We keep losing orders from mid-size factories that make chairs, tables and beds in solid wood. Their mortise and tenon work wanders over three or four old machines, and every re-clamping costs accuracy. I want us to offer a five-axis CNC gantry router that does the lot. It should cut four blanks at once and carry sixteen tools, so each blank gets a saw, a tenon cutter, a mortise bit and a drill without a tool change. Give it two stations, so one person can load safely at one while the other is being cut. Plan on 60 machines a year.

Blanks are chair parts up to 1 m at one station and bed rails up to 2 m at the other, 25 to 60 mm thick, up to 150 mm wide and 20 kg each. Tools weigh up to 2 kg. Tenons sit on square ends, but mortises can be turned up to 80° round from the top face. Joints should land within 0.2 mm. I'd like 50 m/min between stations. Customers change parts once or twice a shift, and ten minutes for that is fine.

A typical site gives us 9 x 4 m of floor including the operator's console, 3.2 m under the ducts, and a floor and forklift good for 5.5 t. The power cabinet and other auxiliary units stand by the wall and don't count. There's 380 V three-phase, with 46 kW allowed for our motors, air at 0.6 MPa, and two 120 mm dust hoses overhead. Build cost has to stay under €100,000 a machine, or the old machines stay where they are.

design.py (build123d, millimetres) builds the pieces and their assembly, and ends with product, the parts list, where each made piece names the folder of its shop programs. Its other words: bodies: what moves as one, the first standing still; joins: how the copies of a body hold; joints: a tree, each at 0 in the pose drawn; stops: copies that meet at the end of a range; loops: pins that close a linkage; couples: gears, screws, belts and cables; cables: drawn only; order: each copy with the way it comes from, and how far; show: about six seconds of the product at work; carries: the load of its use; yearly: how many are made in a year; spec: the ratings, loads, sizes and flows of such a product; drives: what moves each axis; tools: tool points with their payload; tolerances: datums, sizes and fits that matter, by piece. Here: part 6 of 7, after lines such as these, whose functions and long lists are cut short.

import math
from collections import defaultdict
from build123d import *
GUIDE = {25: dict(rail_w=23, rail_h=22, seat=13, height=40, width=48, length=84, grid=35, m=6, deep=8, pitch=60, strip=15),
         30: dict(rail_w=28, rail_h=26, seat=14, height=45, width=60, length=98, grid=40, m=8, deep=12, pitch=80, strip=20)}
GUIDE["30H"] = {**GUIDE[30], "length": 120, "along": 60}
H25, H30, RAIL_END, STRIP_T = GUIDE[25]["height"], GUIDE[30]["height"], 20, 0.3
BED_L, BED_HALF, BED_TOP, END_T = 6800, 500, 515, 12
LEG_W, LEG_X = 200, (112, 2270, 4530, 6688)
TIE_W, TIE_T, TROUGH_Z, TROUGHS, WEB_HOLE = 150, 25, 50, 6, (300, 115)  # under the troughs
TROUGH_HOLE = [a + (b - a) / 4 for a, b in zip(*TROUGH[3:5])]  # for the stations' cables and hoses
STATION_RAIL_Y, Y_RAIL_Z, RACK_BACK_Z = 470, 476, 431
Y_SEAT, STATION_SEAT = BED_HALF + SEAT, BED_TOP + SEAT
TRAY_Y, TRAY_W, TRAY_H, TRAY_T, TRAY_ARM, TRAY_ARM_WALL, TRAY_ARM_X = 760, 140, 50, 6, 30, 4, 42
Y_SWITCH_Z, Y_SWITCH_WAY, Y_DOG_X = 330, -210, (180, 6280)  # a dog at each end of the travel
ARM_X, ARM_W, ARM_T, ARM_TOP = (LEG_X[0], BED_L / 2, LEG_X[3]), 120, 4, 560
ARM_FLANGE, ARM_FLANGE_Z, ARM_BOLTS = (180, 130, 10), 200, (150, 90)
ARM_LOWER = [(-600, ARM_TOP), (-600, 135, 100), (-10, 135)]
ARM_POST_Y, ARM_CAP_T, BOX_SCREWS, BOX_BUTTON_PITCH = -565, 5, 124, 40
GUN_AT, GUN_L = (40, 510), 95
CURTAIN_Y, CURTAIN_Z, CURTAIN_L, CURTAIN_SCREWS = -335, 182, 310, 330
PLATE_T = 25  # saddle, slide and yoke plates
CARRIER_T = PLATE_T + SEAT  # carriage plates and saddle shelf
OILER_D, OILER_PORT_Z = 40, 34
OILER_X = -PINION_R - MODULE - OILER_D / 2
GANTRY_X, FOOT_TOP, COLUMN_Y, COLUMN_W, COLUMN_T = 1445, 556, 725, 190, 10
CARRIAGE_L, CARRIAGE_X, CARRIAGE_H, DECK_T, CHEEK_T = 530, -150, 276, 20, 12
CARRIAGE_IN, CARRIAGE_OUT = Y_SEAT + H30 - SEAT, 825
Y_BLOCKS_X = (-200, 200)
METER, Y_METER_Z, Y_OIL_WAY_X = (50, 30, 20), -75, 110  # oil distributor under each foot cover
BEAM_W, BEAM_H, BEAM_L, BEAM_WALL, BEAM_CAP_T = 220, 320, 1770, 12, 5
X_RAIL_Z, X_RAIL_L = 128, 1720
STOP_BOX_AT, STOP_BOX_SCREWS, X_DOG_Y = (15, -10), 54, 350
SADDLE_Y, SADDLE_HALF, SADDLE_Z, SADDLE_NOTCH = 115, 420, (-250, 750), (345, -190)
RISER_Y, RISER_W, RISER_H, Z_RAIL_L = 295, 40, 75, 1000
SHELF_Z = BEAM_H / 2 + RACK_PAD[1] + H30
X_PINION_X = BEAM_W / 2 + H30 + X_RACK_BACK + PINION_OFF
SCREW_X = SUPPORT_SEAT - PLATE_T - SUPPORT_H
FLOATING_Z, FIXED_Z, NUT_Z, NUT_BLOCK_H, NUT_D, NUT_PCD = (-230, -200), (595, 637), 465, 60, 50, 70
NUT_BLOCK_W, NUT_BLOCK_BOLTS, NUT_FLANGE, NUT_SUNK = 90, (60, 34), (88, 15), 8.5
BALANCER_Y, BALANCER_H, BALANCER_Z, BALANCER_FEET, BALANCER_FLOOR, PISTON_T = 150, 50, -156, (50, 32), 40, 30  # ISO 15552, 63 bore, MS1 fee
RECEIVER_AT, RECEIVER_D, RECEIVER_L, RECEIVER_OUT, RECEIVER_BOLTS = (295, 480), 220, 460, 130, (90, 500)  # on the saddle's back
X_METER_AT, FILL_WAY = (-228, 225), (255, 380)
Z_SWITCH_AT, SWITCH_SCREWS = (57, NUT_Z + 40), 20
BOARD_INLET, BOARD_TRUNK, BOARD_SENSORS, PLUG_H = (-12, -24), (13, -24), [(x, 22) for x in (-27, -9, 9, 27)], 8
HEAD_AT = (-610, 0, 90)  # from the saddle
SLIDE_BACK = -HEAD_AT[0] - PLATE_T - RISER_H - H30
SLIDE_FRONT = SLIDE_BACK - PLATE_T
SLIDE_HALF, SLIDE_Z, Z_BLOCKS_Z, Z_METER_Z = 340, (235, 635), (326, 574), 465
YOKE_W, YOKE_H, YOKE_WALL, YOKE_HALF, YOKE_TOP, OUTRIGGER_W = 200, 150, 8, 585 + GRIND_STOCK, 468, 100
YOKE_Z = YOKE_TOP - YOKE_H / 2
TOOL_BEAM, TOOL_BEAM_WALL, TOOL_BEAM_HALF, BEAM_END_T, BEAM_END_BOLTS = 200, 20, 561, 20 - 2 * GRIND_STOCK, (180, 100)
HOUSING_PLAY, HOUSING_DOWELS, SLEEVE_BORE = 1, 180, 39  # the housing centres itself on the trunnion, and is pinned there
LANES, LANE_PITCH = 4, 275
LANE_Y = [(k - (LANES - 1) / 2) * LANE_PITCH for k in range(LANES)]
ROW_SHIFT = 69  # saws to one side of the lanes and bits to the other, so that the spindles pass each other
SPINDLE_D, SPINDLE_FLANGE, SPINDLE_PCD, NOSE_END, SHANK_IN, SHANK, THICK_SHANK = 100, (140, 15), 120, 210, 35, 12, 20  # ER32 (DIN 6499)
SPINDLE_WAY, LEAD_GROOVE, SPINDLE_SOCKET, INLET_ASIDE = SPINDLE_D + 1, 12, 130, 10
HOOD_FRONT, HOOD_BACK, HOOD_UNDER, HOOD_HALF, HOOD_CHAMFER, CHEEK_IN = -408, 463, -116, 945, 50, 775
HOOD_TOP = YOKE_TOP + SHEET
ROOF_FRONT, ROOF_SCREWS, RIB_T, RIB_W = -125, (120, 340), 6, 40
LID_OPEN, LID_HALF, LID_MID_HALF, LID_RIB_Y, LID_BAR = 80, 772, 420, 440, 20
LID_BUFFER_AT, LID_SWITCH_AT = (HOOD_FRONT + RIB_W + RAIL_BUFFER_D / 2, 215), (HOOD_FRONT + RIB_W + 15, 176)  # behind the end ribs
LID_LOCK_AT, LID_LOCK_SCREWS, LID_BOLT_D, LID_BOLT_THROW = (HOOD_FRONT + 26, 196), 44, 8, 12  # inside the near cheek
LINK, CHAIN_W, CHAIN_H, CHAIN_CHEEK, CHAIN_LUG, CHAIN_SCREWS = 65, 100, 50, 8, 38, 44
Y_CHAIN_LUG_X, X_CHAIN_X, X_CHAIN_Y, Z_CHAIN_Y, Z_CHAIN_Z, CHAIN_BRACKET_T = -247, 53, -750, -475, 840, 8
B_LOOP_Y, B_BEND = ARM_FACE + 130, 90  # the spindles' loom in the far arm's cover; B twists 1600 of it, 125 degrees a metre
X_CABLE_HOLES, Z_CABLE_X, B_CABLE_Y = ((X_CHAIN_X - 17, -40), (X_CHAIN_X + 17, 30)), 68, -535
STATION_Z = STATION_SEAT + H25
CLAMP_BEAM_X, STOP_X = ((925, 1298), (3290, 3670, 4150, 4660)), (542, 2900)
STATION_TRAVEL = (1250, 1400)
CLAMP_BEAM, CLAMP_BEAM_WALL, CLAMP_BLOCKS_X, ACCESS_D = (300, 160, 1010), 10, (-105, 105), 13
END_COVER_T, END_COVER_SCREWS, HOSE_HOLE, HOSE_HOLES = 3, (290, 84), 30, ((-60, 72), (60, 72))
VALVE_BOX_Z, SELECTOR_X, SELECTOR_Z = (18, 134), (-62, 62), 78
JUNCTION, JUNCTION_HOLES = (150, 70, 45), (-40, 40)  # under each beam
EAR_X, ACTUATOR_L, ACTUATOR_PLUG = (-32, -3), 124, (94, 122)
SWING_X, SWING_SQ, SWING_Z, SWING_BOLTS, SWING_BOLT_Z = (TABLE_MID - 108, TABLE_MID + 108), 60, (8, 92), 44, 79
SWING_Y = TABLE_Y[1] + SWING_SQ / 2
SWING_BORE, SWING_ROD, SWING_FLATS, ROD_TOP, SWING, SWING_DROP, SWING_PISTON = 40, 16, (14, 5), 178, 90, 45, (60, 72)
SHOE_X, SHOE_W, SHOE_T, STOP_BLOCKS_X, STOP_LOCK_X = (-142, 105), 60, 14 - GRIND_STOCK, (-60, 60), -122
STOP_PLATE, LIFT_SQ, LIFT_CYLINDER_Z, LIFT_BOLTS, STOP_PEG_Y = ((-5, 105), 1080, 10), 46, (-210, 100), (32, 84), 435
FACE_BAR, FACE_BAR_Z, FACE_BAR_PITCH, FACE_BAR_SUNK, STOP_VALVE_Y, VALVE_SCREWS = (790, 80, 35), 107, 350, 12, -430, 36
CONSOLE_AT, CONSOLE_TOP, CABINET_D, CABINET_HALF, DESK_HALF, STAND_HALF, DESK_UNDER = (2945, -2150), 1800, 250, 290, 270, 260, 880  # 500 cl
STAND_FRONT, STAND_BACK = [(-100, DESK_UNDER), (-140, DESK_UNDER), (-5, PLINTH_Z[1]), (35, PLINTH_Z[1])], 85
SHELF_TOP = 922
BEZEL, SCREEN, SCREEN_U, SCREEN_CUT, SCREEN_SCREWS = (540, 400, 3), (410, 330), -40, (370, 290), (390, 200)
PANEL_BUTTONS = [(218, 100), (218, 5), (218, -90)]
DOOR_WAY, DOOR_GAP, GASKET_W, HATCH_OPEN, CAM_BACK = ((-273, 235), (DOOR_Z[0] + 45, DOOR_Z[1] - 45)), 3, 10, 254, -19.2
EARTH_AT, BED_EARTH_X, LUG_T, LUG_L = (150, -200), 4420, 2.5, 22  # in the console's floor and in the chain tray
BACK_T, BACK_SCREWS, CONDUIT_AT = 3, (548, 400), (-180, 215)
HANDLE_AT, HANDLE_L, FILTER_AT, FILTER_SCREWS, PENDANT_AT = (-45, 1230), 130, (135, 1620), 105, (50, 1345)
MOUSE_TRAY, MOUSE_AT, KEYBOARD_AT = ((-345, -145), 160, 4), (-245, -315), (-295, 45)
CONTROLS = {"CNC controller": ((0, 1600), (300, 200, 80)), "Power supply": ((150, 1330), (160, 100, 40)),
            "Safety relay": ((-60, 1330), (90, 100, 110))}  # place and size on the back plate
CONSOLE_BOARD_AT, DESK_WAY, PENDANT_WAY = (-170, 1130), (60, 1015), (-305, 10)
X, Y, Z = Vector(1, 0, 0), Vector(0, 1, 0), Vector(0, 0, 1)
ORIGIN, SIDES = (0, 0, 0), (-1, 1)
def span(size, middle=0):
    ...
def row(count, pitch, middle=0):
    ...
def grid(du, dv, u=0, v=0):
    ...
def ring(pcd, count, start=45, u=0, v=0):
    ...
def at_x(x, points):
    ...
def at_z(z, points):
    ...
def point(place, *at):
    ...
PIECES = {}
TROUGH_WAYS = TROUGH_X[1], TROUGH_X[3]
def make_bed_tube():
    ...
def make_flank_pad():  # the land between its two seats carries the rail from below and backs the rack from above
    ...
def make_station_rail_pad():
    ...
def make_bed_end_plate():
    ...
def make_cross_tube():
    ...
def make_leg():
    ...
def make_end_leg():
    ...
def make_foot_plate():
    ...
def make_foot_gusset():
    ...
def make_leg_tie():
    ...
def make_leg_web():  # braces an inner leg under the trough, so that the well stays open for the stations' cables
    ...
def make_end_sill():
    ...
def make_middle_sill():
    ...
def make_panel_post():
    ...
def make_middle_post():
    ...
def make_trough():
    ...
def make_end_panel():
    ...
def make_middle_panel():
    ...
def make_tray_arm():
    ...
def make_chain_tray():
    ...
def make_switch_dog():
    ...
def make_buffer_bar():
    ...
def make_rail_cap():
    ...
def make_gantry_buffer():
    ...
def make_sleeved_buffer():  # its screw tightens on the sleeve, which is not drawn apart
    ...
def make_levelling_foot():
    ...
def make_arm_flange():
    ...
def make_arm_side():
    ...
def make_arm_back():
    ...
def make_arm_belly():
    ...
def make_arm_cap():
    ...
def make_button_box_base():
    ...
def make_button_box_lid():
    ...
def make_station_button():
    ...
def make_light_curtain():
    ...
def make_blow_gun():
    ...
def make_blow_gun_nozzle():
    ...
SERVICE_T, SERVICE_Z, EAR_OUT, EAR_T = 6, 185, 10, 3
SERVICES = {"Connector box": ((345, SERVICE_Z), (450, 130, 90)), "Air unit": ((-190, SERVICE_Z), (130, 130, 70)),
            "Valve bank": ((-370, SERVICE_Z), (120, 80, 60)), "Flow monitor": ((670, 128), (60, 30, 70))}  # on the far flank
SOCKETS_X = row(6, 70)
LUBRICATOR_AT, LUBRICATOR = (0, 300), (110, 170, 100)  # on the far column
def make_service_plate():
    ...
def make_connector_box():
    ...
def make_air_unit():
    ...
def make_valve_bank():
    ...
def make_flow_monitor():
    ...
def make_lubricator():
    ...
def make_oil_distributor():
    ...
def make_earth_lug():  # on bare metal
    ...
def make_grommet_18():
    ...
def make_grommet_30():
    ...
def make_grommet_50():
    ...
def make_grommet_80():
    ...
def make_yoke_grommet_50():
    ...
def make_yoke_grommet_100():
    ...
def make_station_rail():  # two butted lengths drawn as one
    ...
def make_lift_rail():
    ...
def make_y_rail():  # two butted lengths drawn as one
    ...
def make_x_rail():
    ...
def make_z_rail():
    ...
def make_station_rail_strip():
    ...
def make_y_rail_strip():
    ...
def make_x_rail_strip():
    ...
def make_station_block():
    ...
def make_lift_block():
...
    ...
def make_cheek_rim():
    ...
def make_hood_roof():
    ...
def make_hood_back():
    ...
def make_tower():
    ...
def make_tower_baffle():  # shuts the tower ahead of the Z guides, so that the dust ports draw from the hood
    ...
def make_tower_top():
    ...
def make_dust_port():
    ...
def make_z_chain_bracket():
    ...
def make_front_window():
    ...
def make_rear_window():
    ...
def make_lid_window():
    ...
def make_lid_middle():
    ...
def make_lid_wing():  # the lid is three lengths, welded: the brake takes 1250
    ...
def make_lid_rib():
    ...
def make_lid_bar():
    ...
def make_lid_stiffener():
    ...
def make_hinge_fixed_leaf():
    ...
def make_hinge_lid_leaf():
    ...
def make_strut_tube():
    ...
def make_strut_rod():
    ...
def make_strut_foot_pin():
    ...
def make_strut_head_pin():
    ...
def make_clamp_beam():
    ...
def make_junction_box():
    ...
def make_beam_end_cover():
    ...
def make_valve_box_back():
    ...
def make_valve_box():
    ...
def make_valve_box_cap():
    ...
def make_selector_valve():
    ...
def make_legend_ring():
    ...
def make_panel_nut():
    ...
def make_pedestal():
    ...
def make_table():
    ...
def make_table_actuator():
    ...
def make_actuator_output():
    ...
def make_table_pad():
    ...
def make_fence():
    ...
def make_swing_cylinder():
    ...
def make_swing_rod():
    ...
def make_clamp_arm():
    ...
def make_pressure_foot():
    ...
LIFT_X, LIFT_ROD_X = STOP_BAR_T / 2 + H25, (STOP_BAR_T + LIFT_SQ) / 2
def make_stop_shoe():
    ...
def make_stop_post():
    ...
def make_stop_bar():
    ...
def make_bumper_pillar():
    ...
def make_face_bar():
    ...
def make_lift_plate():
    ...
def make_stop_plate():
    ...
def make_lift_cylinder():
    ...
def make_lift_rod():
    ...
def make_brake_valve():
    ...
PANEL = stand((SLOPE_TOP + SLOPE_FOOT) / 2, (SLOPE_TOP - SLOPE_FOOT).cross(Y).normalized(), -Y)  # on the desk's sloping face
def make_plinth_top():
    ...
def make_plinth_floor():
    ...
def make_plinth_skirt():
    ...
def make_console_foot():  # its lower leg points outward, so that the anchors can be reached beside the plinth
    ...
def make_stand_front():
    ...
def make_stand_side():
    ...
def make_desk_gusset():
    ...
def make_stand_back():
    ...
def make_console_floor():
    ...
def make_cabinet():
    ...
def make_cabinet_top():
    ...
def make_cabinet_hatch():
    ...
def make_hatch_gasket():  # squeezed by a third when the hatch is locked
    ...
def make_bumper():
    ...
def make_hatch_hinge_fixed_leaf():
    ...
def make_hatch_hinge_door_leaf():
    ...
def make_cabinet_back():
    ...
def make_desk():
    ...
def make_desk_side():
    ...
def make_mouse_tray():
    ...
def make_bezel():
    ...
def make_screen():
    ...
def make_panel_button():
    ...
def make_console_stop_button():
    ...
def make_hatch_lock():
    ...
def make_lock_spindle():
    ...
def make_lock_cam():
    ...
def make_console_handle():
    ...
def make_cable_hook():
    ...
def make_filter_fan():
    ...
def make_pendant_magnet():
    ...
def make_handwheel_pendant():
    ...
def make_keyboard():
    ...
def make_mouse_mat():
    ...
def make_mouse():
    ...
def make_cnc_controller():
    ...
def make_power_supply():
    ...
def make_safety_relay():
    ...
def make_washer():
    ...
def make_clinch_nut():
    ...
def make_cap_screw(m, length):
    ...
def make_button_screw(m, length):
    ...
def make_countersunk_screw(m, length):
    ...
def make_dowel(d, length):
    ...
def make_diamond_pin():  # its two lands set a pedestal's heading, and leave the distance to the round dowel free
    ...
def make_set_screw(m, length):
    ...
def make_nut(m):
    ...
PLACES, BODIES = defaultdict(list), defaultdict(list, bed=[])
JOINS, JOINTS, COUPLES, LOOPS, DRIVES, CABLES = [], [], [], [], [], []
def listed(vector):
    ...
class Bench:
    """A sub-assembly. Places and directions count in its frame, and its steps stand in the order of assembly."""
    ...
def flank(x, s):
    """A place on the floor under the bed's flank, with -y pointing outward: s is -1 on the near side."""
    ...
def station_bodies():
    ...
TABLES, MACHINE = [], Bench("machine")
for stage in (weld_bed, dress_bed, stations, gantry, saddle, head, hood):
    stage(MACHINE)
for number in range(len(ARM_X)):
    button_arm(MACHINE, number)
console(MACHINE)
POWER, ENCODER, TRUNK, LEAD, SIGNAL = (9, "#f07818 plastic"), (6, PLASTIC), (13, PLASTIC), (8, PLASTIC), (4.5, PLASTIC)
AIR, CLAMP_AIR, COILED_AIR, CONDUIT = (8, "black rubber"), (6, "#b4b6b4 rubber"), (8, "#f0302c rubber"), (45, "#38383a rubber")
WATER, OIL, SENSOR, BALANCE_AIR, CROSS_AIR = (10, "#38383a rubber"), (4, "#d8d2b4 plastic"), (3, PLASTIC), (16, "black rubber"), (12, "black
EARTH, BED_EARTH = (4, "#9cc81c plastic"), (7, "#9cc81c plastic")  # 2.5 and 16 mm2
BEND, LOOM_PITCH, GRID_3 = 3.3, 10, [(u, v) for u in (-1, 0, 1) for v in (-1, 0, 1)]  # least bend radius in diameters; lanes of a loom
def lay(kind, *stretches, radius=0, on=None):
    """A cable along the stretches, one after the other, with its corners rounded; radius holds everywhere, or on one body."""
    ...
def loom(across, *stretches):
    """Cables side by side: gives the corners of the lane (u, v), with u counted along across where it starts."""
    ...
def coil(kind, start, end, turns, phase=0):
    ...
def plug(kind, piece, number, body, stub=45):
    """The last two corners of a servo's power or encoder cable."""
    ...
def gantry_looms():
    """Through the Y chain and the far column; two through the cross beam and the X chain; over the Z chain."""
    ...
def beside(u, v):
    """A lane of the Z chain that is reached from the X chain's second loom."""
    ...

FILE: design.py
def wire_spindles():
    """Eight leads round two water hoses, all rated for torsion."""
    turning, groove, start = Bench("", HEAD, "tool beam").route, (SPINDLE_D - LEAD_GROOVE) / 2, TOOL_BEAM_HALF - 50
    over = loom(Y, hang((160, Z_CHAIN_Y, YOKE_Z), (0, Z_CHAIN_Y, YOKE_Z), (0, B_LOOP_Y, YOKE_Z), (0, B_LOOP_Y, 0)), turning((0, TOOL_BEAM_HALF - 7, 0)))
    square = sorted(GRID_3[1:], key=lambda lane: math.atan2(lane[1] - 0.1, lane[0] - 0.2))
    circle = ring((SLEEVE_BORE - POWER[0] - 0.4) / LOOM_PITCH, 2 * LANES, -157.5)
    spindles = [feed(u - 2, v) + to_head(u, v) + down(u, v) + over(*lane) for (u, v), lane in zip(square, circle)]
    spindles.sort(key=lambda way: math.atan2(*tuple(way[-1][1] - HEAD.position)[::-2]))
    for k, way in enumerate(spindles):  # through the hollow trunnion, then two in each corner of the tool beam
        (a, b), along_x = ((-1, -1), (1, -1), (1, 1), (-1, 1))[k // 2], (k + 1) // 2 % 2 == 0
        y, (u, v) = LANE_Y[k // 2] + (ROW_SHIFT if along_x else -ROW_SHIFT), (75 * a, 66 * b) if along_x else (75 * b, 66 * a)
        between = y + ROW_SHIFT
        across = [(u, between, 0)] if u < 0 else [(-u, between, v), (-u, between, 0)]
        spots = [(u, start, v), (u, between, v), *across] if between < start else []
        spots += [(50, y + groove, 0), (SPINDLE_SOCKET, y + groove, 0)]
        lay(POWER, way, turning(*[spot if along_x else spot[::-1] for spot in spots]), radius=B_BEND, on="slide")

    mains = []
    for u, s in enumerate(SIDES):
        x, y, z = feed(u, 1)[1][1].X, BOX_Y - 20 * u, SERVICES["Flow monitor"][0][1]
        mains.append(bed((FLOW_X + 30, y, z), (x, y, z)) + feed(u, 1)[2:] + to_saddle(-1, -u) + beside(2, -u) + over(0, s / 2))
    jackets = [Bench("", place, "tool beam").route for place in sorted(PLACES["Spindle motor"], key=lambda place: -place.position.Y)]
    inlets = [jacket((ROW_SHIFT, INLET_ASIDE, 0), (groove, INLET_ASIDE, -50), (groove, INLET_ASIDE, -SPINDLE_SOCKET)) for jacket in jackets]
    outlets = [jacket((-groove, 0, -SPINDLE_SOCKET), (-groove, 0, -60)) for jacket in jackets]
    lay(WATER, mains[0][:-1], turning((0, TOOL_BEAM_HALF - 15, -WATER[0] / 2)), inlets[0][1:], radius=B_BEND, on="slide")
    for outlet, inlet in zip(outlets, inlets[1:]):  # the jackets lie in series
        lay(WATER, outlet, inlet)
    lay(WATER, outlets[-1], turning((0, 12 - TOOL_BEAM_HALF, 0), (-56, 12 - TOOL_BEAM_HALF, -56), (-56, start - 2, -56)), mains[1][::-1], radius=B_BEND, on="slide")


def wire_gantry():
    top_z, cover_y = X_CHAIN_TOP, YOKE_HALF + 115
    for kind, v, x in ((POWER, -1, 55), (ENCODER, 0, 17)):
        aside = LOOM_PITCH * v
        foot = [post((-aside, s * COLUMN_Y, -50)) + plug(kind, "Servo motor", n, "gantry") for n, s in enumerate(SIDES, 1)]
        lay(kind, feed(0, v), girder((x, COLUMN_Y, -240), (x, COLUMN_Y, -60), (35 - aside, -COLUMN_Y, -60)), foot[0])
        lay(kind, feed(3, v)[:-2], post((-aside, COLUMN_Y, 50)), foot[1])
        lay(kind, feed(1, v), to_saddle(0, v), ride((225 - aside, 125 + aside, top_z)), plug(kind, "Servo motor", 3, "saddle", 36))
        lay(kind, feed(2, v), to_saddle(1, v), ride((225 - aside, -130, top_z - 10), (225 - aside, -130, 640), (Z_CABLE_X + 6 + 15 * v, 0, 640)),
            plug(kind, "Brake servo motor", 1, "saddle"))
        start = feed(-3, -1) + to_head(-1, -1) + down(-1, -1) if kind == POWER else feed(0.5, -0.4) + to_saddle(-1, 1) + down(-1.8, 0)
        lay(kind, start, hang((150, B_CABLE_Y, YOKE_Z - aside), (0, B_CABLE_Y, YOKE_Z - aside), (0, -cover_y - aside, YOKE_Z - aside), (0, -cover_y - aside, 147 + 15 * v)),
            plug(kind, "Brake servo motor", 2, "slide"))

    for s in SIDES:
        x, z = STOP_BOX_AT
        lay(SIGNAL, feed(3 + s / 4, 1.25), girder((35, COLUMN_Y + s * 19, -240), (35, COLUMN_Y + s * 19, -110), (x, s * 820, z), (x, s * (BEAM_L / 2 + BEAM_CAP_T), z)))
    lay(SIGNAL, feed(3.25, 0.75)[:-1], from_pump(0, 0)[::-1])
    x, z = CARRIAGE_X + Y_SWITCH_WAY, Y_SWITCH_AT[1]
    lay(SIGNAL, feed(2.75, 0.75)[:-2], post((-20, COLUMN_Y, 50), (-20, COLUMN_Y, -55), (x, 620, -55), (x, 620, z), (x, CARRIAGE_IN - 9, z),
                                           (CARRIAGE_X + Y_SWITCH_AT[0] - 18, CARRIAGE_IN - 9, z)))

    board = Bench("", PLACES["Sensor board"][0], "saddle").route
    for s, at in zip(SIDES, (BOARD_INLET, BOARD_TRUNK)):
        lay(SIGNAL, feed(1.5, s * 0.35), to_saddle(s / 4, 1), ride((215, -290 + 5 * s, top_z)), board((*at, 150), (*at, PLUG_H)))
    lay(SIGNAL, board((*BOARD_SENSORS[2], PLUG_H), (*BOARD_SENSORS[2], 50)), ride((30, -85, 380), (-36, -85, 380), (-36, -85, 0), (9, -85, 0), (9, -18, 0)))
    y, z = Z_SWITCH_AT
    lay(SIGNAL, board((*BOARD_SENSORS[3], PLUG_H), (*BOARD_SENSORS[3], 35)), ride((25, 85, z - 100), (-34, 85, z - 100), (-34, y, z - 40), (-34, y, z - 18)))
    (x, z), y, front, high = LID_SWITCH_AT, -CHEEK_IN - 90, HOOD_FRONT + 12, HOOD_TOP - 45
    lay(SIGNAL, feed(0.5, 0.35), to_saddle(0.5, 0.5), beside(-2.5, 0.5), hang((200, Z_CHAIN_Y - 25, high), (200, y, high), (front, y, high - 10), (front, y, z - 50),
                                                                      (x, y + 40, z - 50), (x, 9 - CHEEK_IN, z - 50), (x, 9 - CHEEK_IN, z - 18)))
    (x, z), y = LID_LOCK_AT, y - 6
    lay(SIGNAL, feed(2.5, -0.35), to_saddle(0.5, -0.35), beside(-3, 0.5),
        hang((206, Z_CHAIN_Y - 30, high + 5), (206, y, high), (x, y, high - 10), (x, y, z), (x, -CHEEK_IN - RIB_T - 60, z)))

    (x, z), y = FILL_WAY, RECEIVER_AT[0]
    lay(AIR, feed(2, 1), to_saddle(1, 1), ride((215, -280, top_z - 10), (215, -230, top_z - 40), (x + 10, -170, top_z - 40), (x, 60, z), (x, y - 20, z)))
    port_y, port_z, slant = BALANCER_Y + 37.5, BALANCER_Z + 18, RECEIVER_D / 2 * math.sqrt(0.5)
    lay(BALANCE_AIR, ride((RECEIVER_OUT - slant, y - slant, z), *at_x(BALANCER_X, [(y - slant, z), (250, port_z), (port_y, port_z)])))
    half = [(BALANCER_X, port_y - 75, port_z), (BALANCER_X, 68, port_z), (-118, 68, sum(FLOATING_Z) / 2)]
    lay(CROSS_AIR, ride(*half, *[(x, -y, z) for x, y, z in half[::-1]]))


def from_pump(u, v):
    """From the lubricator's underside into the far column."""
    y, z = COLUMN_Y + COLUMN_W / 2 + 18 - v, LUBRICATOR_AT[1] - 140 + v
    return post((u, y, LUBRICATOR_AT[1] - LUBRICATOR[1] / 2), (u, y, z), (u, COLUMN_Y + 55 + v, z))


def pipe_oil():
    """One line from the pump to each distributor, and from there one to each block, pinion oiler and the ball nut."""
    (w, _, d), block_end, gap, oiler = METER, GUIDE[30]["length"] / 2, 9, OILER_X - 7
    near, far, to_x, to_z = (from_pump(u, v) for u, v in grid(9, 4.2))
    carriage, face = Bench("", CARRIAGE, "gantry").route, CARRIAGE_IN + CARRIER_T
    near += girder((-35, COLUMN_Y - 19, -240), (-35, COLUMN_Y - 19, -100), (-35, -COLUMN_Y, -100))
    for s, main in zip(SIDES, (near, far + post((0, COLUMN_Y + 55, 60)))):
        lay(OIL, main, post((0, s * (COLUMN_Y + 30), 10), (0, s * (COLUMN_Y + 30), -40)), carriage((0, s * (COLUMN_Y + 30), Y_METER_Z), (0, s * (face + d), Y_METER_Z)))
        inside = s * (Y_SEAT + OILER_PORT_Z)
        tails = [(k, Y_METER_Z + 2.5, [(x - k * GUIDE["30H"]["length"] / 2, inside, Y_METER_Z + 2.5)]) for k, x in zip(SIDES, Y_BLOCKS_X)]
        tails.append((-1, Y_METER_Z - 2.5, [(-Y_OIL_WAY_X, inside, Y_PINION_Z), (oiler, inside, Y_PINION_Z)]))
        for k, z, tail in tails:
            lay(OIL, carriage((k * w / 2, s * (face + 15), z), (k * Y_OIL_WAY_X, s * (face + 15), z), (k * Y_OIL_WAY_X, inside, z), *tail))

    (y, z), x = X_METER_AT, -PLATE_T - 15
    lay(OIL, to_x, to_saddle(-0.5, 0.55), ride((215, -300, X_CHAIN_TOP + 5), (150, -215, 430), (x, -215, 430), (x, y, z + 70), (x, y, z + w / 2)))
    tails = [(0.6 * v, [(gap, y + 25 + u / 8, v), (gap, u - math.copysign(block_end, u), v)]) for u, v in X_BLOCKS]
    port = SHELF_Z - H30 + OILER_PORT_Z
    tails.append((X_RAIL_Z + 10, [(gap, -90, port), (X_PINION_X, -90, port), (X_PINION_X, oiler, port)]))
    for u, (v, tail) in zip(row(len(tails), 5, y), tails):
        lay(OIL, ride((x, u, z - w / 2), (x, u, z - 45), (x, u + 25, v), (gap, u + 25, v), *tail))

    x, back, top, low = SLIDE_FRONT - 15, SLIDE_BACK + gap, Z_METER_Z + 50, YOKE_TOP - YOKE_H - 12
    lay(OIL, to_z, to_saddle(0.5, 1.6), beside(1.8, 1)[:-2], hang((Z_CHAIN_END, Z_CHAIN_Y + 30, low), (x - 25, 0, low), (x - 25, 0, Z_METER_Z), (SLIDE_FRONT - d, 0, Z_METER_Z)))
    flange = NUT_Z - HEAD_AT[2] - NUT_FLANGE[1] / 2
    tails = [(0, [(0, Z_METER_Z - 15), (60, Z_METER_Z - 15), (60, flange), (0, flange)], [(SCREW_X - HEAD_AT[0] - NUT_FLANGE[0] / 2, 0, flange)])]
    for s in SIDES:
        for k, u, z in zip(SIDES, (8, 16), Z_BLOCKS_Z):
            tails.append((s * u, [(s * u, Z_METER_Z + u), (s * RISER_Y, Z_METER_Z + u)], [(back, s * RISER_Y, z - k * block_end)]))
    for u, behind, end in tails:
        lay(OIL, hang((x, u, Z_METER_Z + METER[1] / 2), (x, u, top), (back, u, top), *at_x(back, behind), *end))


def wire_stations():
    top, under, plug_x = CLAMP_BEAM[1], -JUNCTION[2], EAR_X[0] - sum(ACTUATOR_PLUG) / 2
    for beam, lane, table in TABLES:
        def sunk(side, aside):
            """Into the beam, where a bight pays out as the table tilts."""
            (x, y), end = HOSE_HOLES[side], (JUNCTION_HOLES[side] + aside, row(LANES, 9.5)[lane])
            slack = [(aside - 1.6 * x, y + LANE_Y[lane] - math.copysign(v, LANE_Y[lane]), top - 45) for v in (0, 70)]
            return beam.route(*[(x + aside, y + LANE_Y[lane], z) for z in (top + 22, top - 45)], *slack, (*end, 38), (*end, 0))
        lay(LEAD, table.route((plug_x, 0, -43), (plug_x, 0, -80)), sunk(0, -8))
        for side, x in enumerate(SWING_X):
            for kind, aside in ((CLAMP_AIR, -1), (CLAMP_AIR, 5), (SENSOR, 10)):
                lay(kind, table.route((x + aside, SWING_Y, SWING_Z[0]), (x + aside, SWING_Y, -20), (1.25 * x + aside, SWING_Y - 30, -70)), sunk(side, aside), radius=40)

    ports = iter(row(12, 9.5, BANK_X))

    def to_services(kind, start, travel, way, lane):
        """A loop that rolls along the trough with the travel, then out through its side and under the far sill."""
        hole_x, here = TROUGH_WAYS[way] + 13 * lane, start[-1][1].X
        electric = kind in (TRUNK, SIGNAL)
        x, level = (BOX_X + (-70, 40)[way] + 14 * lane, SERVICE_Z - BOX_H / 2) if electric else (next(ports), SERVICE_Z - 40)
        z, y = TROUGH_HOLE[1] + (-6 if electric else 7), 24 * lane + (0 if electric else 12)
        turn = max(here + travel / 2, hole_x) + 200
        lay(kind, start, bed((here + 100, y + 60, 78), (turn, y + 60, 78), (turn, y - 60, 64), (hole_x, y - 60, 64), (hole_x, 120, z), (hole_x, 260, z),
                             (hole_x, 345 + y / 2, 15), (x, 345 + y / 2, 15), (x, BOX_Y, 15), (x, BOX_Y, level)))

    for beam in [beam for beam, lane, _ in TABLES if lane == 0]:
        x = beam.frame.position.X
        station = x in CLAMP_BEAM_X[1]
        for kind, aside in ((TRUNK, -20), (AIR, 20)):
            to_services(kind, beam.route((aside, 0, under), (aside, 0, -220)), STATION_TRAVEL[station], station, CLAMP_BEAM_X[station].index(x) - 1.5)
        for s, u, hoses in zip(SIDES, SELECTOR_X, (3, 2)):  # clamps: supply, close and open; rail brake: supply and open
            for v in row(hoses, 6.2):
                lay(CLAMP_AIR, beam.route((u, -CLAMP_BEAM[2] / 2 - 27, SELECTOR_Z + v), (s * 58, v, SELECTOR_Z + v), (s * 58, v, 0)))
        lay(CLAMP_AIR, beam.route((0, 29 - STATION_RAIL_Y, -15), (0, -JUNCTION[1] / 2, -15)))
    for station, ((body, x), travel) in enumerate(zip(station_bodies()[0], STATION_TRAVEL)):
        stop, (low, high) = Bench("", Pos(x, 0, STATION_Z), body).route, LIFT_CYLINDER_Z
        lay(CLAMP_AIR, stop((-13, STOP_VALVE_Y, 150), (-50, STOP_VALVE_Y, 150), (STOP_LOCK_X, -390, 120), (STOP_LOCK_X, -390, -15), (STOP_LOCK_X, 29 - STATION_RAIL_Y, -15)))
        to_services(CLAMP_AIR, stop((13, STOP_VALVE_Y, 150), (40, STOP_VALVE_Y, 150), (40, -360, 0), (-40, -340, -30), (-40, -100, -300)), travel, 0, -1 - station)
        to_services(AIR, stop((LIFT_ROD_X, 0, low), (LIFT_ROD_X, 0, -300)), travel, 0, 0.5 + 0.65 * station)
        to_services(SIGNAL, stop((LIFT_ROD_X, 18, low), (LIFT_ROD_X, 18, -300)), travel, 0, 0.5 + station)  # its two switches
        port = [(LIFT_ROD_X, LIFT_SQ / 2, high - 40), (LIFT_ROD_X, 60, high - 40), (LIFT_ROD_X, 60, -40)]
        tail = coil(COILED_AIR, (-75, 0, -60), (-470, 0, -125), 10.5) + [(-500, 0, -300)] if station else [(-40, 0, -300)]
        to_services(COILED_AIR if station else AIR, stop(*port, *tail), travel, 0, 1.8 - 2 * station)
    lay(BED_EARTH, Bench("", PLACES["Earth lug"][0]).route((-LUG_L, 0, 4), (-70, 0, 4)),
        bed((BED_EARTH_X - 70, TRAY_Y, SERVICE_Z + 50), (BED_EARTH_X - 70, BOX_Y, SERVICE_Z + 50), (BOX_X + BOX_W / 2, BOX_Y, SERVICE_Z + 50)))
    lay(AIR, bed((AIR_UNIT_X - 65, BOX_Y - 30, SERVICE_Z + 20), (BANK_X + 60, BOX_Y - 30, SERVICE_Z + 20)))
    lay(AIR, bed((AIR_UNIT_X + 65, BOX_Y, SERVICE_Z - 15), (BOX_X - BOX_W / 2, BOX_Y, SERVICE_Z - 15)))

    for x, z, low in ((BANK_X + 40, SERVICE_Z - 30, 80), (AIR_UNIT_X + 50, SERVICE_Z - 22, 95)):  # solenoids; pressure switch
        y, back = BOX_Y - 35, BOX_X - low
        lay(SIGNAL, bed((x, y, z), (x, y, low), (back, y, low), (back, y, SERVICE_Z - BOX_H / 2)))
    lay(SIGNAL, bed(*[(x, BOX_Y, SERVICES["Flow monitor"][0][1] + 5) for x in (FLOW_X - 30, BOX_X + BOX_W / 2)]))

    lanes = iter(row(7, 6, BED_L / 2))
    for k, x in enumerate(ARM_X):
        arm, way_y = Bench("", flank(x, -1)).route, CURTAIN_Y + 215
        starts = [[(0, ARM_POST_Y, ARM_TOP + ARM_CAP_T + 36), (0, ARM_POST_Y, ARM_FLANGE_Z)]]
        starts += [[(s * 74, CURTAIN_Y + CURTAIN_L / 2, CURTAIN_Z), (s * 74, way_y - 45, CURTAIN_Z), (s * 95, way_y, ARM_FLANGE_Z), (s * 7, way_y, ARM_FLANGE_Z)]
                   for s in SIDES if 0 <= k + s < len(ARM_X)]
        for start, u in zip(starts, lanes):
            web = [] if k == 1 else [(a, start[-1][0] - WEB_HOLE[0], WEB_HOLE[1]) for a in span(100 * (1 - k), LEG_X[1 + k // 2])]
            lay(SIGNAL, arm(*start, (start[-1][0], 140, ARM_FLANGE_Z)),
                bed(*web, (u, -250, 70), (u, -170, 25), (u, 170, 25), (u, 360, ARM_FLANGE_Z), (u, BOX_Y + BED_L / 2 - u, ARM_FLANGE_Z), (BOX_X - BOX_W / 2, BOX_Y + BED_L / 2 - u, ARM_FLANGE_Z)))
    x = ARM_X[1] - 150
    lay(COILED_AIR, Bench("", flank(ARM_X[1], -1)).route((GUN_AT[0], ARM_LOWER[0][0] - 12, GUN_AT[1] - GUN_L), *coil(COILED_AIR, (95, -635, 325), (95, -570, 90), 13.75, 1),
                                                         *coil(COILED_AIR, (110, -480, 32), (100, -300, 32), 11.25), (100, -150, 10)),
        bed((x, -480, 10), (x, 0, 10), (AIR_UNIT_X, 300, 10), (AIR_UNIT_X, BOX_Y + 15, 10), (AIR_UNIT_X, BOX_Y + 15, SERVICE_Z - 22)))


def wire_console():
    desk, socket_x = Bench("", CONSOLE).route, BOX_X + SOCKETS_X[0]
    y, z = CONDUIT_AT
    lay(CONDUIT, desk((STAND_BACK - 10, y, z), (STAND_BACK + 130, y, z), (480, y, 90)),
        bed(*at_z(CONDUIT[0] / 2, [(3970, -2255), (4630, -2050), (5440, -1650), (6180, -1290), (BED_L + 300, -850), (BED_L + 300, 1150), (socket_x + 600, 1150)]),
            (socket_x, 1150, SERVICE_Z), (socket_x, BOX_Y + 70, SERVICE_Z)), radius=500)
    taken = defaultdict(int)

    def terminal(name):
        (u, v), (w, h, d) = CONTROLS[name]
        u += row(8, (w - 22) / 7)[taken[name]]
        taken[name] += 1
        return desk((60 + 6 * taken[name], u, v - h / 2 - 5), (CABINET_D - d + 12, u, v - h / 2 - 5))

    def behind_panel(u, v, depth):
        return Bench("", CONSOLE * PANEL).route((u, v, BEZEL[2] - depth), (u, v, -160))

    board = Bench("", PLACES["Sensor board"][1]).route
    for name, aside in zip(CONTROLS, row(3, 12)):  # out of the conduit: bus, mains with earth, and stop chain
        lay(ENCODER, desk((STAND_BACK - 10, y + aside, z), (42, y + aside, z), (42, y + aside, 1000)), terminal(name))
    lay(EARTH, Bench("", PLACES["Earth lug"][1]).route((-LUG_L, 0, 4), (-70, 0, 4), (-70, 0, 120)), terminal("Power supply"))
    for name in ("CNC controller", "Safety relay"):
        lay(SIGNAL, terminal(name)[::-1], terminal("Power supply"))
    for name, at, u in (("Power supply", BOARD_INLET, -150), ("CNC controller", BOARD_TRUNK, 50)):
        lay(SIGNAL, board((*at, PLUG_H), (*at, 140)), terminal(name))
        lay(SIGNAL, behind_panel(u, -80, 28), terminal(name))
    for at, sensor in zip(PANEL_BUTTONS[:2], BOARD_SENSORS):
        lay(SIGNAL, behind_panel(*at, 40), board((*sensor, 60), (*sensor, PLUG_H)))
    lay(SIGNAL, behind_panel(*PANEL_BUTTONS[2], 40), terminal("Safety relay"))
    lay(SIGNAL, desk(*[(FILTER_AT[0] - 30, u - CABINET_HALF, FILTER_AT[1]) for u in (30, 80)]), terminal("Power supply"))
    (way_y, way_z), low, (floor_x, floor_y) = DESK_WAY, SHELF_TOP + 10, PENDANT_WAY
    lay(SIGNAL, desk((KEYBOARD_AT[0] + 72, way_y + 3, low), (-185, way_y + 3, low), (-170, way_y + 3, way_z), (60, way_y + 3, way_z)), terminal("CNC controller"))
    lay(SIGNAL, desk((MOUSE_AT[0] + 55, MOUSE_AT[1], low), (-160, MOUSE_AT[1], low), (-165, -120, 975), (-165, way_y - 3, way_z), (60, way_y - 3, way_z)), terminal("CNC controller"))
    hang_y = -CABINET_HALF - 25
    lay(SIGNAL, desk((PENDANT_AT[0], hang_y, PENDANT_AT[1] - 85), (PENDANT_AT[0], hang_y, 1000), *coil(SIGNAL, (10, hang_y, 830), (-30, hang_y, 545), 24.5),
                     (-125, hang_y, 390), (-175, hang_y, 250), (-160, hang_y, 90), (-280, -300, 50),
                     *at_x(floor_x, [(-210, 75), (-110, 140), (-60, 260), (-80, 490), (-45, 725), (floor_y, 840), (floor_y, 902)]),
                     (-60, floor_y, 902), (-60, floor_y, 1000), (60, floor_y, 1000)), terminal("CNC controller"))


BOX_W, BOX_H, BOX_D = SERVICES["Connector box"][1]
BOX_X, AIR_UNIT_X, BANK_X, FLOW_X = (BED_L / 2 + at[0] for at, _ in SERVICES.values())
BOX_Y = BED_HALF + SERVICE_T + BOX_D / 2
X_CHAIN_TOP, Z_CHAIN_END = X_LUG[0][2] + CHAIN_H / 2, Z_LOOP_LUG[0][0] - CHAIN_H / 2
bed, post, girder, ride, hang = (Bench("", *args).route for args in ((), (COLUMN, "gantry"), (CROSS_BEAM, "gantry"), (SADDLE, "saddle"), (HEAD, "slide")))
feed, to_head, to_saddle, down = gantry_looms()
wire_spindles()
wire_gantry()
pipe_oil()
wire_stations()
wire_console()


def copies(piece, solid):
    return [place * solid for place in PLACES[piece]]


if __name__ == "__main__":
    assembly = Compound(children=[
        *copies("Bed tube", make_bed_tube()),  # Bed tube
        *copies("Flank pad", make_flank_pad()),  # Flank pad
        *copies("Station rail pad", make_station_rail_pad()),  # Station rail pad
        *copies("Bed end plate", make_bed_end_plate()),  # Bed end plate
        *copies("Cross tube", make_cross_tube()),  # Cross tube
        *copies("Leg", make_leg()),  # Leg
        *copies("End leg", make_end_leg()),  # End leg
        *copies("Foot plate", make_foot_plate()),  # Foot plate
        *copies("Foot gusset", make_foot_gusset()),  # Foot gusset
        *copies("Leg tie", make_leg_tie()),  # Leg tie
        *copies("Leg web", make_leg_web()),  # Leg web
        *copies("End sill", make_end_sill()),  # End sill
        *copies("Middle sill", make_middle_sill()),  # Middle sill
        *copies("Panel post", make_panel_post()),  # Panel post
        *copies("Middle post", make_middle_post()),  # Middle post
        *copies("Trough", make_trough()),  # Trough
        *copies("End panel", make_end_panel()),  # End panel
        *copies("Middle panel", make_middle_panel()),  # Middle panel
        *copies("Tray arm", make_tray_arm()),  # Tray arm
        *copies("Chain tray", make_chain_tray()),  # Chain tray
        *copies("Switch dog", make_switch_dog()),  # Switch dog
        *copies("Buffer bar", make_buffer_bar()),  # Buffer bar
        *copies("Rail cap", make_rail_cap()),  # Rail cap
        *copies("Gantry buffer", make_gantry_buffer()),  # Gantry buffer
        *copies("Lid buffer", make_sleeved_buffer()),  # Lid buffer
        *copies("Rail buffer", make_sleeved_buffer()),  # Rail buffer
        *copies("Levelling foot", make_levelling_foot()),  # Levelling foot
        *copies("Arm flange", make_arm_flange()),  # Arm flange
        *copies("Arm side", make_arm_side()),  # Arm side
        *copies("Arm back", make_arm_back()),  # Arm back
        *copies("Arm belly", make_arm_belly()),  # Arm belly
        *copies("Arm cap", make_arm_cap()),  # Arm cap
        *copies("Button box base", make_button_box_base()),  # Button box base
        *copies("Button box lid", make_button_box_lid()),  # Button box lid
        *copies("Station button", make_station_button()),  # Station button
        *copies("Light curtain", make_light_curtain()),  # Light curtain
        *copies("Blow gun", make_blow_gun()),  # Blow gun
        *copies("Blow gun nozzle", make_blow_gun_nozzle()),  # Blow gun nozzle
        *copies("Service plate", make_service_plate()),  # Service plate
        *copies("Connector box", make_connector_box()),  # Connector box
        *copies("Air unit", make_air_unit()),  # Air unit
        *copies("Valve bank", make_valve_bank()),  # Valve bank
        *copies("Flow monitor", make_flow_monitor()),  # Flow monitor
        *copies("Lubricator", make_lubricator()),  # Lubricator
        *copies("Oil distributor", make_oil_distributor()),  # Oil distributor
        *copies("Earth lug", make_earth_lug()),  # Earth lug
        *copies("Grommet 18", make_grommet_18()),  # Grommet 18
        *copies("Grommet 30", make_grommet_30()),  # Grommet 30
        *copies("Grommet 50", make_grommet_50()),  # Grommet 50
        *copies("Grommet 80", make_grommet_80()),  # Grommet 80
        *copies("Yoke grommet 50", make_yoke_grommet_50()),  # Yoke grommet 50
        *copies("Yoke grommet 100", make_yoke_grommet_100()),  # Yoke grommet 100
        *copies("Station rail", make_station_rail()),  # Station rail
        *copies("Lift rail", make_lift_rail()),  # Lift rail
        *copies("Y rail", make_y_rail()),  # Y rail
        *copies("X rail", make_x_rail()),  # X rail
        *copies("Z rail", make_z_rail()),  # Z rail
        *copies("Station rail strip", make_station_rail_strip()),  # Station rail strip
        *copies("Y rail strip", make_y_rail_strip()),  # Y rail strip
        *copies("X rail strip", make_x_rail_strip()),  # X rail strip
        *copies("Station block", make_station_block()),  # Station block
        *copies("Lift block", make_lift_block()),  # Lift block
        *copies("Axis block", make_axis_block()),  # Axis block
        *copies("Long block", make_long_block()),  # Long block
        *copies("Rail brake", make_rail_brake()),  # Rail brake

        *copies("Rack", make_rack()),  # Rack
        *copies("Pinion", make_pinion()),  # Pinion
        *copies("Mesh plate", make_mesh_plate()),  # Mesh plate
        *copies("Pinion oiler", make_pinion_oiler()),  # Pinion oiler
        *copies("Gearbox", make_gearbox()),  # Gearbox
        *copies("Gearbox output", make_gearbox_output()),  # Gearbox output
        *copies("Gearbox input", make_gearbox_input()),  # Gearbox input
        *copies("Servo motor", make_servo_motor()),  # Servo motor
        *copies("Servo rotor", make_servo_rotor()),  # Servo rotor
        *copies("Brake servo motor", make_brake_servo_motor()),  # Brake servo motor
        *copies("Brake servo rotor", make_brake_servo_rotor()),  # Brake servo rotor
        *copies("Home switch", make_proximity_switch()),  # Home switch
        *copies("Lid switch", make_proximity_switch()),  # Lid switch
        *copies("Lid lock", make_lid_lock()),  # Lid lock
        *copies("Lid bolt", make_lid_bolt()),  # Lid bolt
        *copies("Y chain run", make_y_chain_run()),  # Y chain run
        *copies("Y chain loop", make_y_chain_loop()),  # Y chain loop
        *copies("X chain run", make_x_chain_run()),  # X chain run
        *copies("X chain loop", make_x_chain_loop()),  # X chain loop
        *copies("Z chain run", make_z_chain_run()),  # Z chain run
        *copies("Z chain loop", make_z_chain_loop()),  # Z chain loop
        *copies("Z chain crossbar", make_chain_crossbar()),  # Z chain crossbar
        *copies("X chain crossbar", make_chain_crossbar()),  # X chain crossbar
        *copies("Y chain crossbar", make_chain_crossbar()),  # Y chain crossbar
        *copies("Carriage plate", make_carriage_plate()),  # Carriage plate
        *copies("Near deck", make_near_deck()),  # Near deck
        *copies("Far deck", make_far_deck()),  # Far deck
        *copies("Foot cheek", make_foot_cheek()),  # Foot cheek
        *copies("Column side", make_column_side()),  # Column side
        *copies("Column pump side", make_column_pump_side()),  # Column pump side
        *copies("Column back", make_column_back()),  # Column back
        *copies("Column web", make_column_web()),  # Column web
        *copies("Near nose", make_near_nose()),  # Near nose
        *copies("Far nose", make_far_nose()),  # Far nose
        *copies("Column flange", make_column_flange()),  # Column flange
        *copies("Foot cover", make_foot_cover()),  # Foot cover
        *copies("Foot cover end", make_foot_cover_end()),  # Foot cover end
        *copies("Cross beam", make_cross_beam()),  # Cross beam
        *copies("Beam cap", make_beam_cap()),  # Beam cap
        *copies("Beam foot", make_beam_foot()),  # Beam foot
        *copies("X rail pad", make_x_rail_pad()),  # X rail pad
        *copies("Rack pad", make_rack_pad()),  # Rack pad
        *copies("Buffer lug", make_buffer_lug()),  # Buffer lug
        *copies("Stop button box", make_stop_button_box()),  # Stop button box
        *copies("Stop button lid", make_stop_button_lid()),  # Stop button lid
        *copies("Stop button disc", make_stop_button_disc()),  # Stop button disc
        *copies("Emergency stop button", make_emergency_stop_button()),  # Emergency stop button
        *copies("Saddle plate", make_saddle_plate()),  # Saddle plate
        *copies("Rail riser", make_rail_riser()),  # Rail riser
        *copies("Saddle shelf", make_saddle_shelf()),  # Saddle shelf
        *copies("Pinion guard", make_pinion_guard()),  # Pinion guard
        *copies("Saddle rib", make_saddle_rib()),  # Saddle rib
        *copies("Motor shelf", make_motor_shelf()),  # Motor shelf
        *copies("X chain bracket", make_x_chain_bracket()),  # X chain bracket
        *copies("Z chain anchor", make_z_chain_anchor()),  # Z chain anchor
        *copies("Saddle box", make_saddle_box()),  # Saddle box
        *copies("Saddle box end", make_saddle_box_end()),  # Saddle box end
        *copies("Saddle box mouth", make_saddle_box_mouth()),  # Saddle box mouth
        *copies("Fixed support", make_fixed_support()),  # Fixed support
        *copies("Floating support", make_floating_support()),  # Floating support
        *copies("Ball screw", make_ball_screw()),  # Ball screw
        *copies("Screw lock nut", make_screw_lock_nut()),  # Screw lock nut
        *copies("Ball nut", make_ball_nut()),  # Ball nut
        *copies("Nut block", make_nut_block()),  # Nut block
        *copies("Z buffer", make_z_buffer()),  # Z buffer
        *copies("Coupling", make_coupling()),  # Coupling
        *copies("Balance cylinder", make_balance_cylinder()),  # Balance cylinder
        *copies("Balance rod", make_balance_rod()),  # Balance rod
        *copies("Rod nut", make_rod_nut()),  # Rod nut
        *copies("Air receiver", make_air_receiver()),  # Air receiver
        *copies("Sensor board", make_sensor_board()),  # Sensor board
        *copies("Board pillar", make_board_pillar()),  # Board pillar
        *copies("Slide plate", make_slide_plate()),  # Slide plate
        *copies("Outrigger", make_outrigger()),  # Outrigger
        *copies("Yoke tube", make_yoke_tube()),  # Yoke tube
        *copies("Yoke arm", make_yoke_arm()),  # Yoke arm
        *copies("Hood bearer", make_hood_bearer()),  # Hood bearer
        *copies("Mast", make_mast()),  # Mast
        *copies("Mast arm", make_mast_arm()),  # Mast arm
        *copies("Mast gusset", make_mast_gusset()),  # Mast gusset
        *copies("Arm cover", make_arm_cover()),  # Arm cover
        *copies("Arm cover end", make_arm_cover_end()),  # Arm cover end
        *copies("Motor cover end", make_motor_cover_end()),  # Motor cover end
        *copies("Tool beam", make_tool_beam()),  # Tool beam
        *copies("Tool beam end", make_tool_beam_end()),  # Tool beam end
        *copies("Trunnion", make_trunnion()),  # Trunnion
        *copies("Bearing housing", make_bearing_housing()),  # Bearing housing
        *copies("Bearing cap", make_bearing_cap()),  # Bearing cap
        *copies("Bearing retainer", make_bearing_retainer()),  # Bearing retainer
        *copies("Bearing inner ring", make_bearing_inner_ring()),  # Bearing inner ring
        *copies("Bearing outer ring", make_bearing_outer_ring()),  # Bearing outer ring
        *copies("Lip seal", make_lip_seal()),  # Lip seal
        *copies("Cable sleeve", make_cable_sleeve()),  # Cable sleeve
        *copies("Reducer case", make_reducer_case()),  # Reducer case
        *copies("Reducer output", make_reducer_output()),  # Reducer output
        *copies("Reducer input gear", make_reducer_input_gear()),  # Reducer input gear
        *copies("Motor adapter", make_motor_adapter()),  # Motor adapter
        *copies("Spindle motor", make_spindle_motor()),  # Spindle motor
        *copies("Spindle ring", make_spindle_ring()),  # Spindle ring
        *copies("Spindle rotor", make_spindle_rotor()),  # Spindle rotor
        *copies("Collet", make_collet()),  # Collet
        *copies("Wide collet", make_wide_collet()),  # Wide collet
        *copies("Collet nut", make_collet_nut()),  # Collet nut
        *copies("Left-hand collet nut", make_collet_nut()),  # Left-hand collet nut
        *copies("Saw arbor", make_saw_arbor()),  # Saw arbor
        *copies("Saw blade", make_saw_blade()),  # Saw blade
        *copies("Tenon cutter", make_tenon_cutter()),  # Tenon cutter
        *copies("Mortise bit", make_mortise_bit()),  # Mortise bit
        *copies("Dowel drill", make_dowel_drill()),  # Dowel drill
        *copies("Hood side", make_hood_side()),  # Hood side
        *copies("Hood cheek", make_hood_cheek()),  # Hood cheek
        *copies("Cheek rim", make_cheek_rim()),  # Cheek rim
        *copies("Hood roof", make_hood_roof()),  # Hood roof
        *copies("Hood back", make_hood_back()),  # Hood back
        *copies("Tower", make_tower()),  # Tower
        *copies("Tower baffle", make_tower_baffle()),  # Tower baffle
        *copies("Tower top", make_tower_top()),  # Tower top
        *copies("Dust port", make_dust_port()),  # Dust port
        *copies("Z chain bracket", make_z_chain_bracket()),  # Z chain bracket
        *copies("Front window", make_front_window()),  # Front window
        *copies("Rear window", make_rear_window()),  # Rear window
        *copies("Lid window", make_lid_window()),  # Lid window
        *copies("Lid middle", make_lid_middle()),  # Lid middle
        *copies("Lid wing", make_lid_wing()),  # Lid wing
        *copies("Lid rib", make_lid_rib()),  # Lid rib
        *copies("Lid bar", make_lid_bar()),  # Lid bar
        *copies("Lid stiffener", make_lid_stiffener()),  # Lid stiffener
        *copies("Hinge fixed leaf", make_hinge_fixed_leaf()),  # Hinge fixed leaf
        *copies("Hinge lid leaf", make_hinge_lid_leaf()),  # Hinge lid leaf
        *copies("Strut tube", make_strut_tube()),  # Strut tube
        *copies("Strut rod", make_strut_rod()),  # Strut rod
        *copies("Strut foot pin", make_strut_foot_pin()),  # Strut foot pin
        *copies("Strut head pin", make_strut_head_pin()),  # Strut head pin
        *copies("Clamp beam", make_clamp_beam()),  # Clamp beam
        *copies("Junction box", make_junction_box()),  # Junction box
        *copies("Beam end cover", make_beam_end_cover()),  # Beam end cover
        *copies("Valve box back", make_valve_box_back()),  # Valve box back
        *copies("Valve box", make_valve_box()),  # Valve box
        *copies("Valve box cap", make_valve_box_cap()),  # Valve box cap
        *copies("Selector valve", make_selector_valve()),  # Selector valve
        *copies("Legend ring", make_legend_ring()),  # Legend ring
        *copies("Panel nut", make_panel_nut()),  # Panel nut
        *copies("Pedestal", make_pedestal()),  # Pedestal
        *copies("Table", make_table()),  # Table
        *copies("Table actuator", make_table_actuator()),  # Table actuator
        *copies("Actuator output", make_actuator_output()),  # Actuator output
        *copies("Table pad", make_table_pad()),  # Table pad
        *copies("Fence", make_fence()),  # Fence
        *copies("Swing cylinder", make_swing_cylinder()),  # Swing cylinder
        *copies("Swing rod", make_swing_rod()),  # Swing rod
        *copies("Clamp arm", make_clamp_arm()),  # Clamp arm
        *copies("Pressure foot", make_pressure_foot()),  # Pressure foot
        *copies("Stop shoe", make_stop_shoe()),  # Stop shoe
        *copies("Stop post", make_stop_post()),  # Stop post
        *copies("Stop bar", make_stop_bar()),  # Stop bar
        *copies("Bumper pillar", make_bumper_pillar()),  # Bumper pillar
        *copies("Face bar", make_face_bar()),  # Face bar
        *copies("Lift plate", make_lift_plate()),  # Lift plate
        *copies("Stop plate", make_stop_plate()),  # Stop plate
        *copies("Lift cylinder", make_lift_cylinder()),  # Lift cylinder
        *copies("Lift rod", make_lift_rod()),  # Lift rod
        *copies("Brake valve", make_brake_valve()),  # Brake valve
        *copies("Plinth top", make_plinth_top()),  # Plinth top
        *copies("Plinth floor", make_plinth_floor()),  # Plinth floor
        *copies("Plinth skirt", make_plinth_skirt()),  # Plinth skirt
        *copies("Console foot", make_console_foot()),  # Console foot
        *copies("Stand front", make_stand_front()),  # Stand front
        *copies("Stand side", make_stand_side()),  # Stand side
        *copies("Desk gusset", make_desk_gusset()),  # Desk gusset
        *copies("Stand back", make_stand_back()),  # Stand back
        *copies("Console floor", make_console_floor()),  # Console floor
        *copies("Cabinet", make_cabinet()),  # Cabinet
        *copies("Cabinet top", make_cabinet_top()),  # Cabinet top
        *copies("Cabinet hatch", make_cabinet_hatch()),  # Cabinet hatch
        *copies("Hatch gasket", make_hatch_gasket()),  # Hatch gasket
        *copies("Hatch stop", make_bumper()),  # Hatch stop
        *copies("Station bumper", make_bumper()),  # Station bumper
        *copies("Hatch hinge fixed leaf", make_hatch_hinge_fixed_leaf()),  # Hatch hinge fixed leaf
        *copies("Hatch hinge door leaf", make_hatch_hinge_door_leaf()),  # Hatch hinge door leaf
        *copies("Cabinet back", make_cabinet_back()),  # Cabinet back
        *copies("Desk", make_desk()),  # Desk
        *copies("Desk side", make_desk_side()),  # Desk side
        *copies("Mouse tray", make_mouse_tray()),  # Mouse tray
        *copies("Bezel", make_bezel()),  # Bezel
        *copies("Screen", make_screen()),  # Screen
        *copies("On button", make_panel_button()),  # On button
        *copies("Off button", make_panel_button()),  # Off button
        *copies("Console stop button", make_console_stop_button()),  # Console stop button
        *copies("Hatch lock", make_hatch_lock()),  # Hatch lock
        *copies("Lock spindle", make_lock_spindle()),  # Lock spindle
        *copies("Lock cam", make_lock_cam()),  # Lock cam
        *copies("Console handle", make_console_handle()),  # Console handle
        *copies("Cable hook", make_cable_hook()),  # Cable hook
        *copies("Filter fan", make_filter_fan()),  # Filter fan
        *copies("Pendant magnet", make_pendant_magnet()),  # Pendant magnet
        *copies("Handwheel pendant", make_handwheel_pendant()),  # Handwheel pendant
        *copies("Keyboard", make_keyboard()),  # Keyboard
        *copies("Mouse mat", make_mouse_mat()),  # Mouse mat
        *copies("Mouse", make_mouse()),  # Mouse
        *copies("CNC controller", make_cnc_controller()),  # CNC controller
        *copies("Power supply", make_power_supply()),  # Power supply
        *copies("Safety relay", make_safety_relay()),  # Safety relay
        *copies("Washer M8", make_washer()),  # Washer M8
        *copies("Clinch nut", make_clinch_nut()),  # Clinch nut
        *copies("Diamond pin", make_diamond_pin()),  # Diamond pin
        *copies("Button screw M4x10", make_button_screw(4, 10)),  # Button screw M4x10
        *copies("Button screw M4x12", make_button_screw(4, 12)),  # Button screw M4x12
        *copies("Button screw M4x16", make_button_screw(4, 16)),  # Button screw M4x16
        *copies("Button screw M5x10", make_button_screw(5, 10)),  # Button screw M5x10
        *copies("Button screw M5x12", make_button_screw(5, 12)),  # Button screw M5x12
        *copies("Button screw M6x12", make_button_screw(6, 12)),  # Button screw M6x12
        *copies("Cap screw M3x6", make_cap_screw(3, 6)),  # Cap screw M3x6
        *copies("Cap screw M4x8", make_cap_screw(4, 8)),  # Cap screw M4x8
        *copies("Cap screw M4x20", make_cap_screw(4, 20)),  # Cap screw M4x20
        *copies("Cap screw M4x45", make_cap_screw(4, 45)),  # Cap screw M4x45
        *copies("Cap screw M5x16", make_cap_screw(5, 16)),  # Cap screw M5x16
        *copies("Cap screw M5x20", make_cap_screw(5, 20)),  # Cap screw M5x20
        *copies("Cap screw M5x30", make_cap_screw(5, 30)),  # Cap screw M5x30
        *copies("Cap screw M6x10", make_cap_screw(6, 10)),  # Cap screw M6x10
        *copies("Cap screw M6x14", make_cap_screw(6, 14)),  # Cap screw M6x14
        *copies("Cap screw M6x16", make_cap_screw(6, 16)),  # Cap screw M6x16
        *copies("Cap screw M6x20", make_cap_screw(6, 20)),  # Cap screw M6x20
        *copies("Cap screw M6x25", make_cap_screw(6, 25)),  # Cap screw M6x25
        *copies("Cap screw M6x30", make_cap_screw(6, 30)),  # Cap screw M6x30
        *copies("Cap screw M6x35", make_cap_screw(6, 35)),  # Cap screw M6x35
        *copies("Cap screw M6x60", make_cap_screw(6, 60)),  # Cap screw M6x60
        *copies("Cap screw M8x20", make_cap_screw(8, 20)),  # Cap screw M8x20
        *copies("Cap screw M8x25", make_cap_screw(8, 25)),  # Cap screw M8x25
        *copies("Cap screw M8x30", make_cap_screw(8, 30)),  # Cap screw M8x30
        *copies("Cap screw M8x35", make_cap_screw(8, 35)),  # Cap screw M8x35
        *copies("Cap screw M8x40", make_cap_screw(8, 40)),  # Cap screw M8x40
        *copies("Cap screw M8x75", make_cap_screw(8, 75)),  # Cap screw M8x75
        *copies("Cap screw M8x80", make_cap_screw(8, 80)),  # Cap screw M8x80
        *copies("Cap screw M10x25", make_cap_screw(10, 25)),  # Cap screw M10x25
        *copies("Cap screw M10x30", make_cap_screw(10, 30)),  # Cap screw M10x30
        *copies("Cap screw M10x35", make_cap_screw(10, 35)),  # Cap screw M10x35
        *copies("Cap screw M10x40", make_cap_screw(10, 40)),  # Cap screw M10x40
        *copies("Cap screw M10x70", make_cap_screw(10, 70)),  # Cap screw M10x70
        *copies("Cap screw M10x80", make_cap_screw(10, 80)),  # Cap screw M10x80
        *copies("Countersunk screw M4x12", make_countersunk_screw(4, 12)),  # Countersunk screw M4x12
        *copies("Dowel 8x20", make_dowel(8, 20)),  # Dowel 8x20
        *copies("Dowel 8x30", make_dowel(8, 30)),  # Dowel 8x30
        *copies("Nut M4", make_nut(4)),  # Nut M4
        *copies("Nut M5", make_nut(5)),  # Nut M5
        *copies("Nut M6", make_nut(6)),  # Nut M6
        *copies("Nut M16", make_nut(16)),  # Nut M16
        *copies("Set screw M6x6", make_set_screw(6, 6)),  # Set screw M6x6
        *copies("Set screw M6x8", make_set_screw(6, 8)),  # Set screw M6x8
    ])

NEAR, FAR = ([table.body[-2:] for beam, _, table in TABLES if beam.frame.position.X in station] for station in CLAMP_BEAM_X)
SAW_X, BIT_X = span(2 * ROW_SHIFT, -SADDLE_Y)  # X that brings each row of spindles over the lanes


def clamped(tables):
    return {f"clamp {label}{k}": SWING for label in tables for k in (1, 2)}


def tilted(tables, angle):
    return {f"A {label}": angle for label in tables}


def spun(turns):
    return {f"spindle {k + 1}": 360 * turns for k in range(2 * LANES)}


product = {
    "name": "Five-axis CNC gantry router",
    "yearly": 60,
    "pieces": PIECES,
    "bodies": BODIES,
    "joins": JOINS,
    "joints": JOINTS,
    "couples": COUPLES,
    "stops": [{"joint": "lid", "at": 0, "between": ["Strut rod-1", "Strut tube-1"]},
              {"joint": "lid", "at": -LID_OPEN, "between": ["Lid rib-2", "Lid buffer-1"]},
              {"joint": "hatch", "at": HATCH_OPEN, "between": ["Cabinet hatch-1", "Hatch stop-1"]}],
    "loops": LOOPS,
    "drives": DRIVES,
    "tolerances": {"together": [["Column flange", "Cross beam"], ["Motor shelf", "Saddle plate"],  # set true, screwed down, then reamed and pinned
                                ["Tool beam end", "Tool beam"], ["Bearing housing", "Yoke arm"]]},
    "tools": [{"on": "Tool beam-1", "at": listed(point(HEAD, 0, 0, -TOOL_BEAM / 2)), "payload_kg": 32}],  # 2 kg of tool on each nose
    "carries": [{"on": ["Table pad-1", f"Table pad-{LANES + 1}"], "newtons": 200}],  # a blank of 20 kg
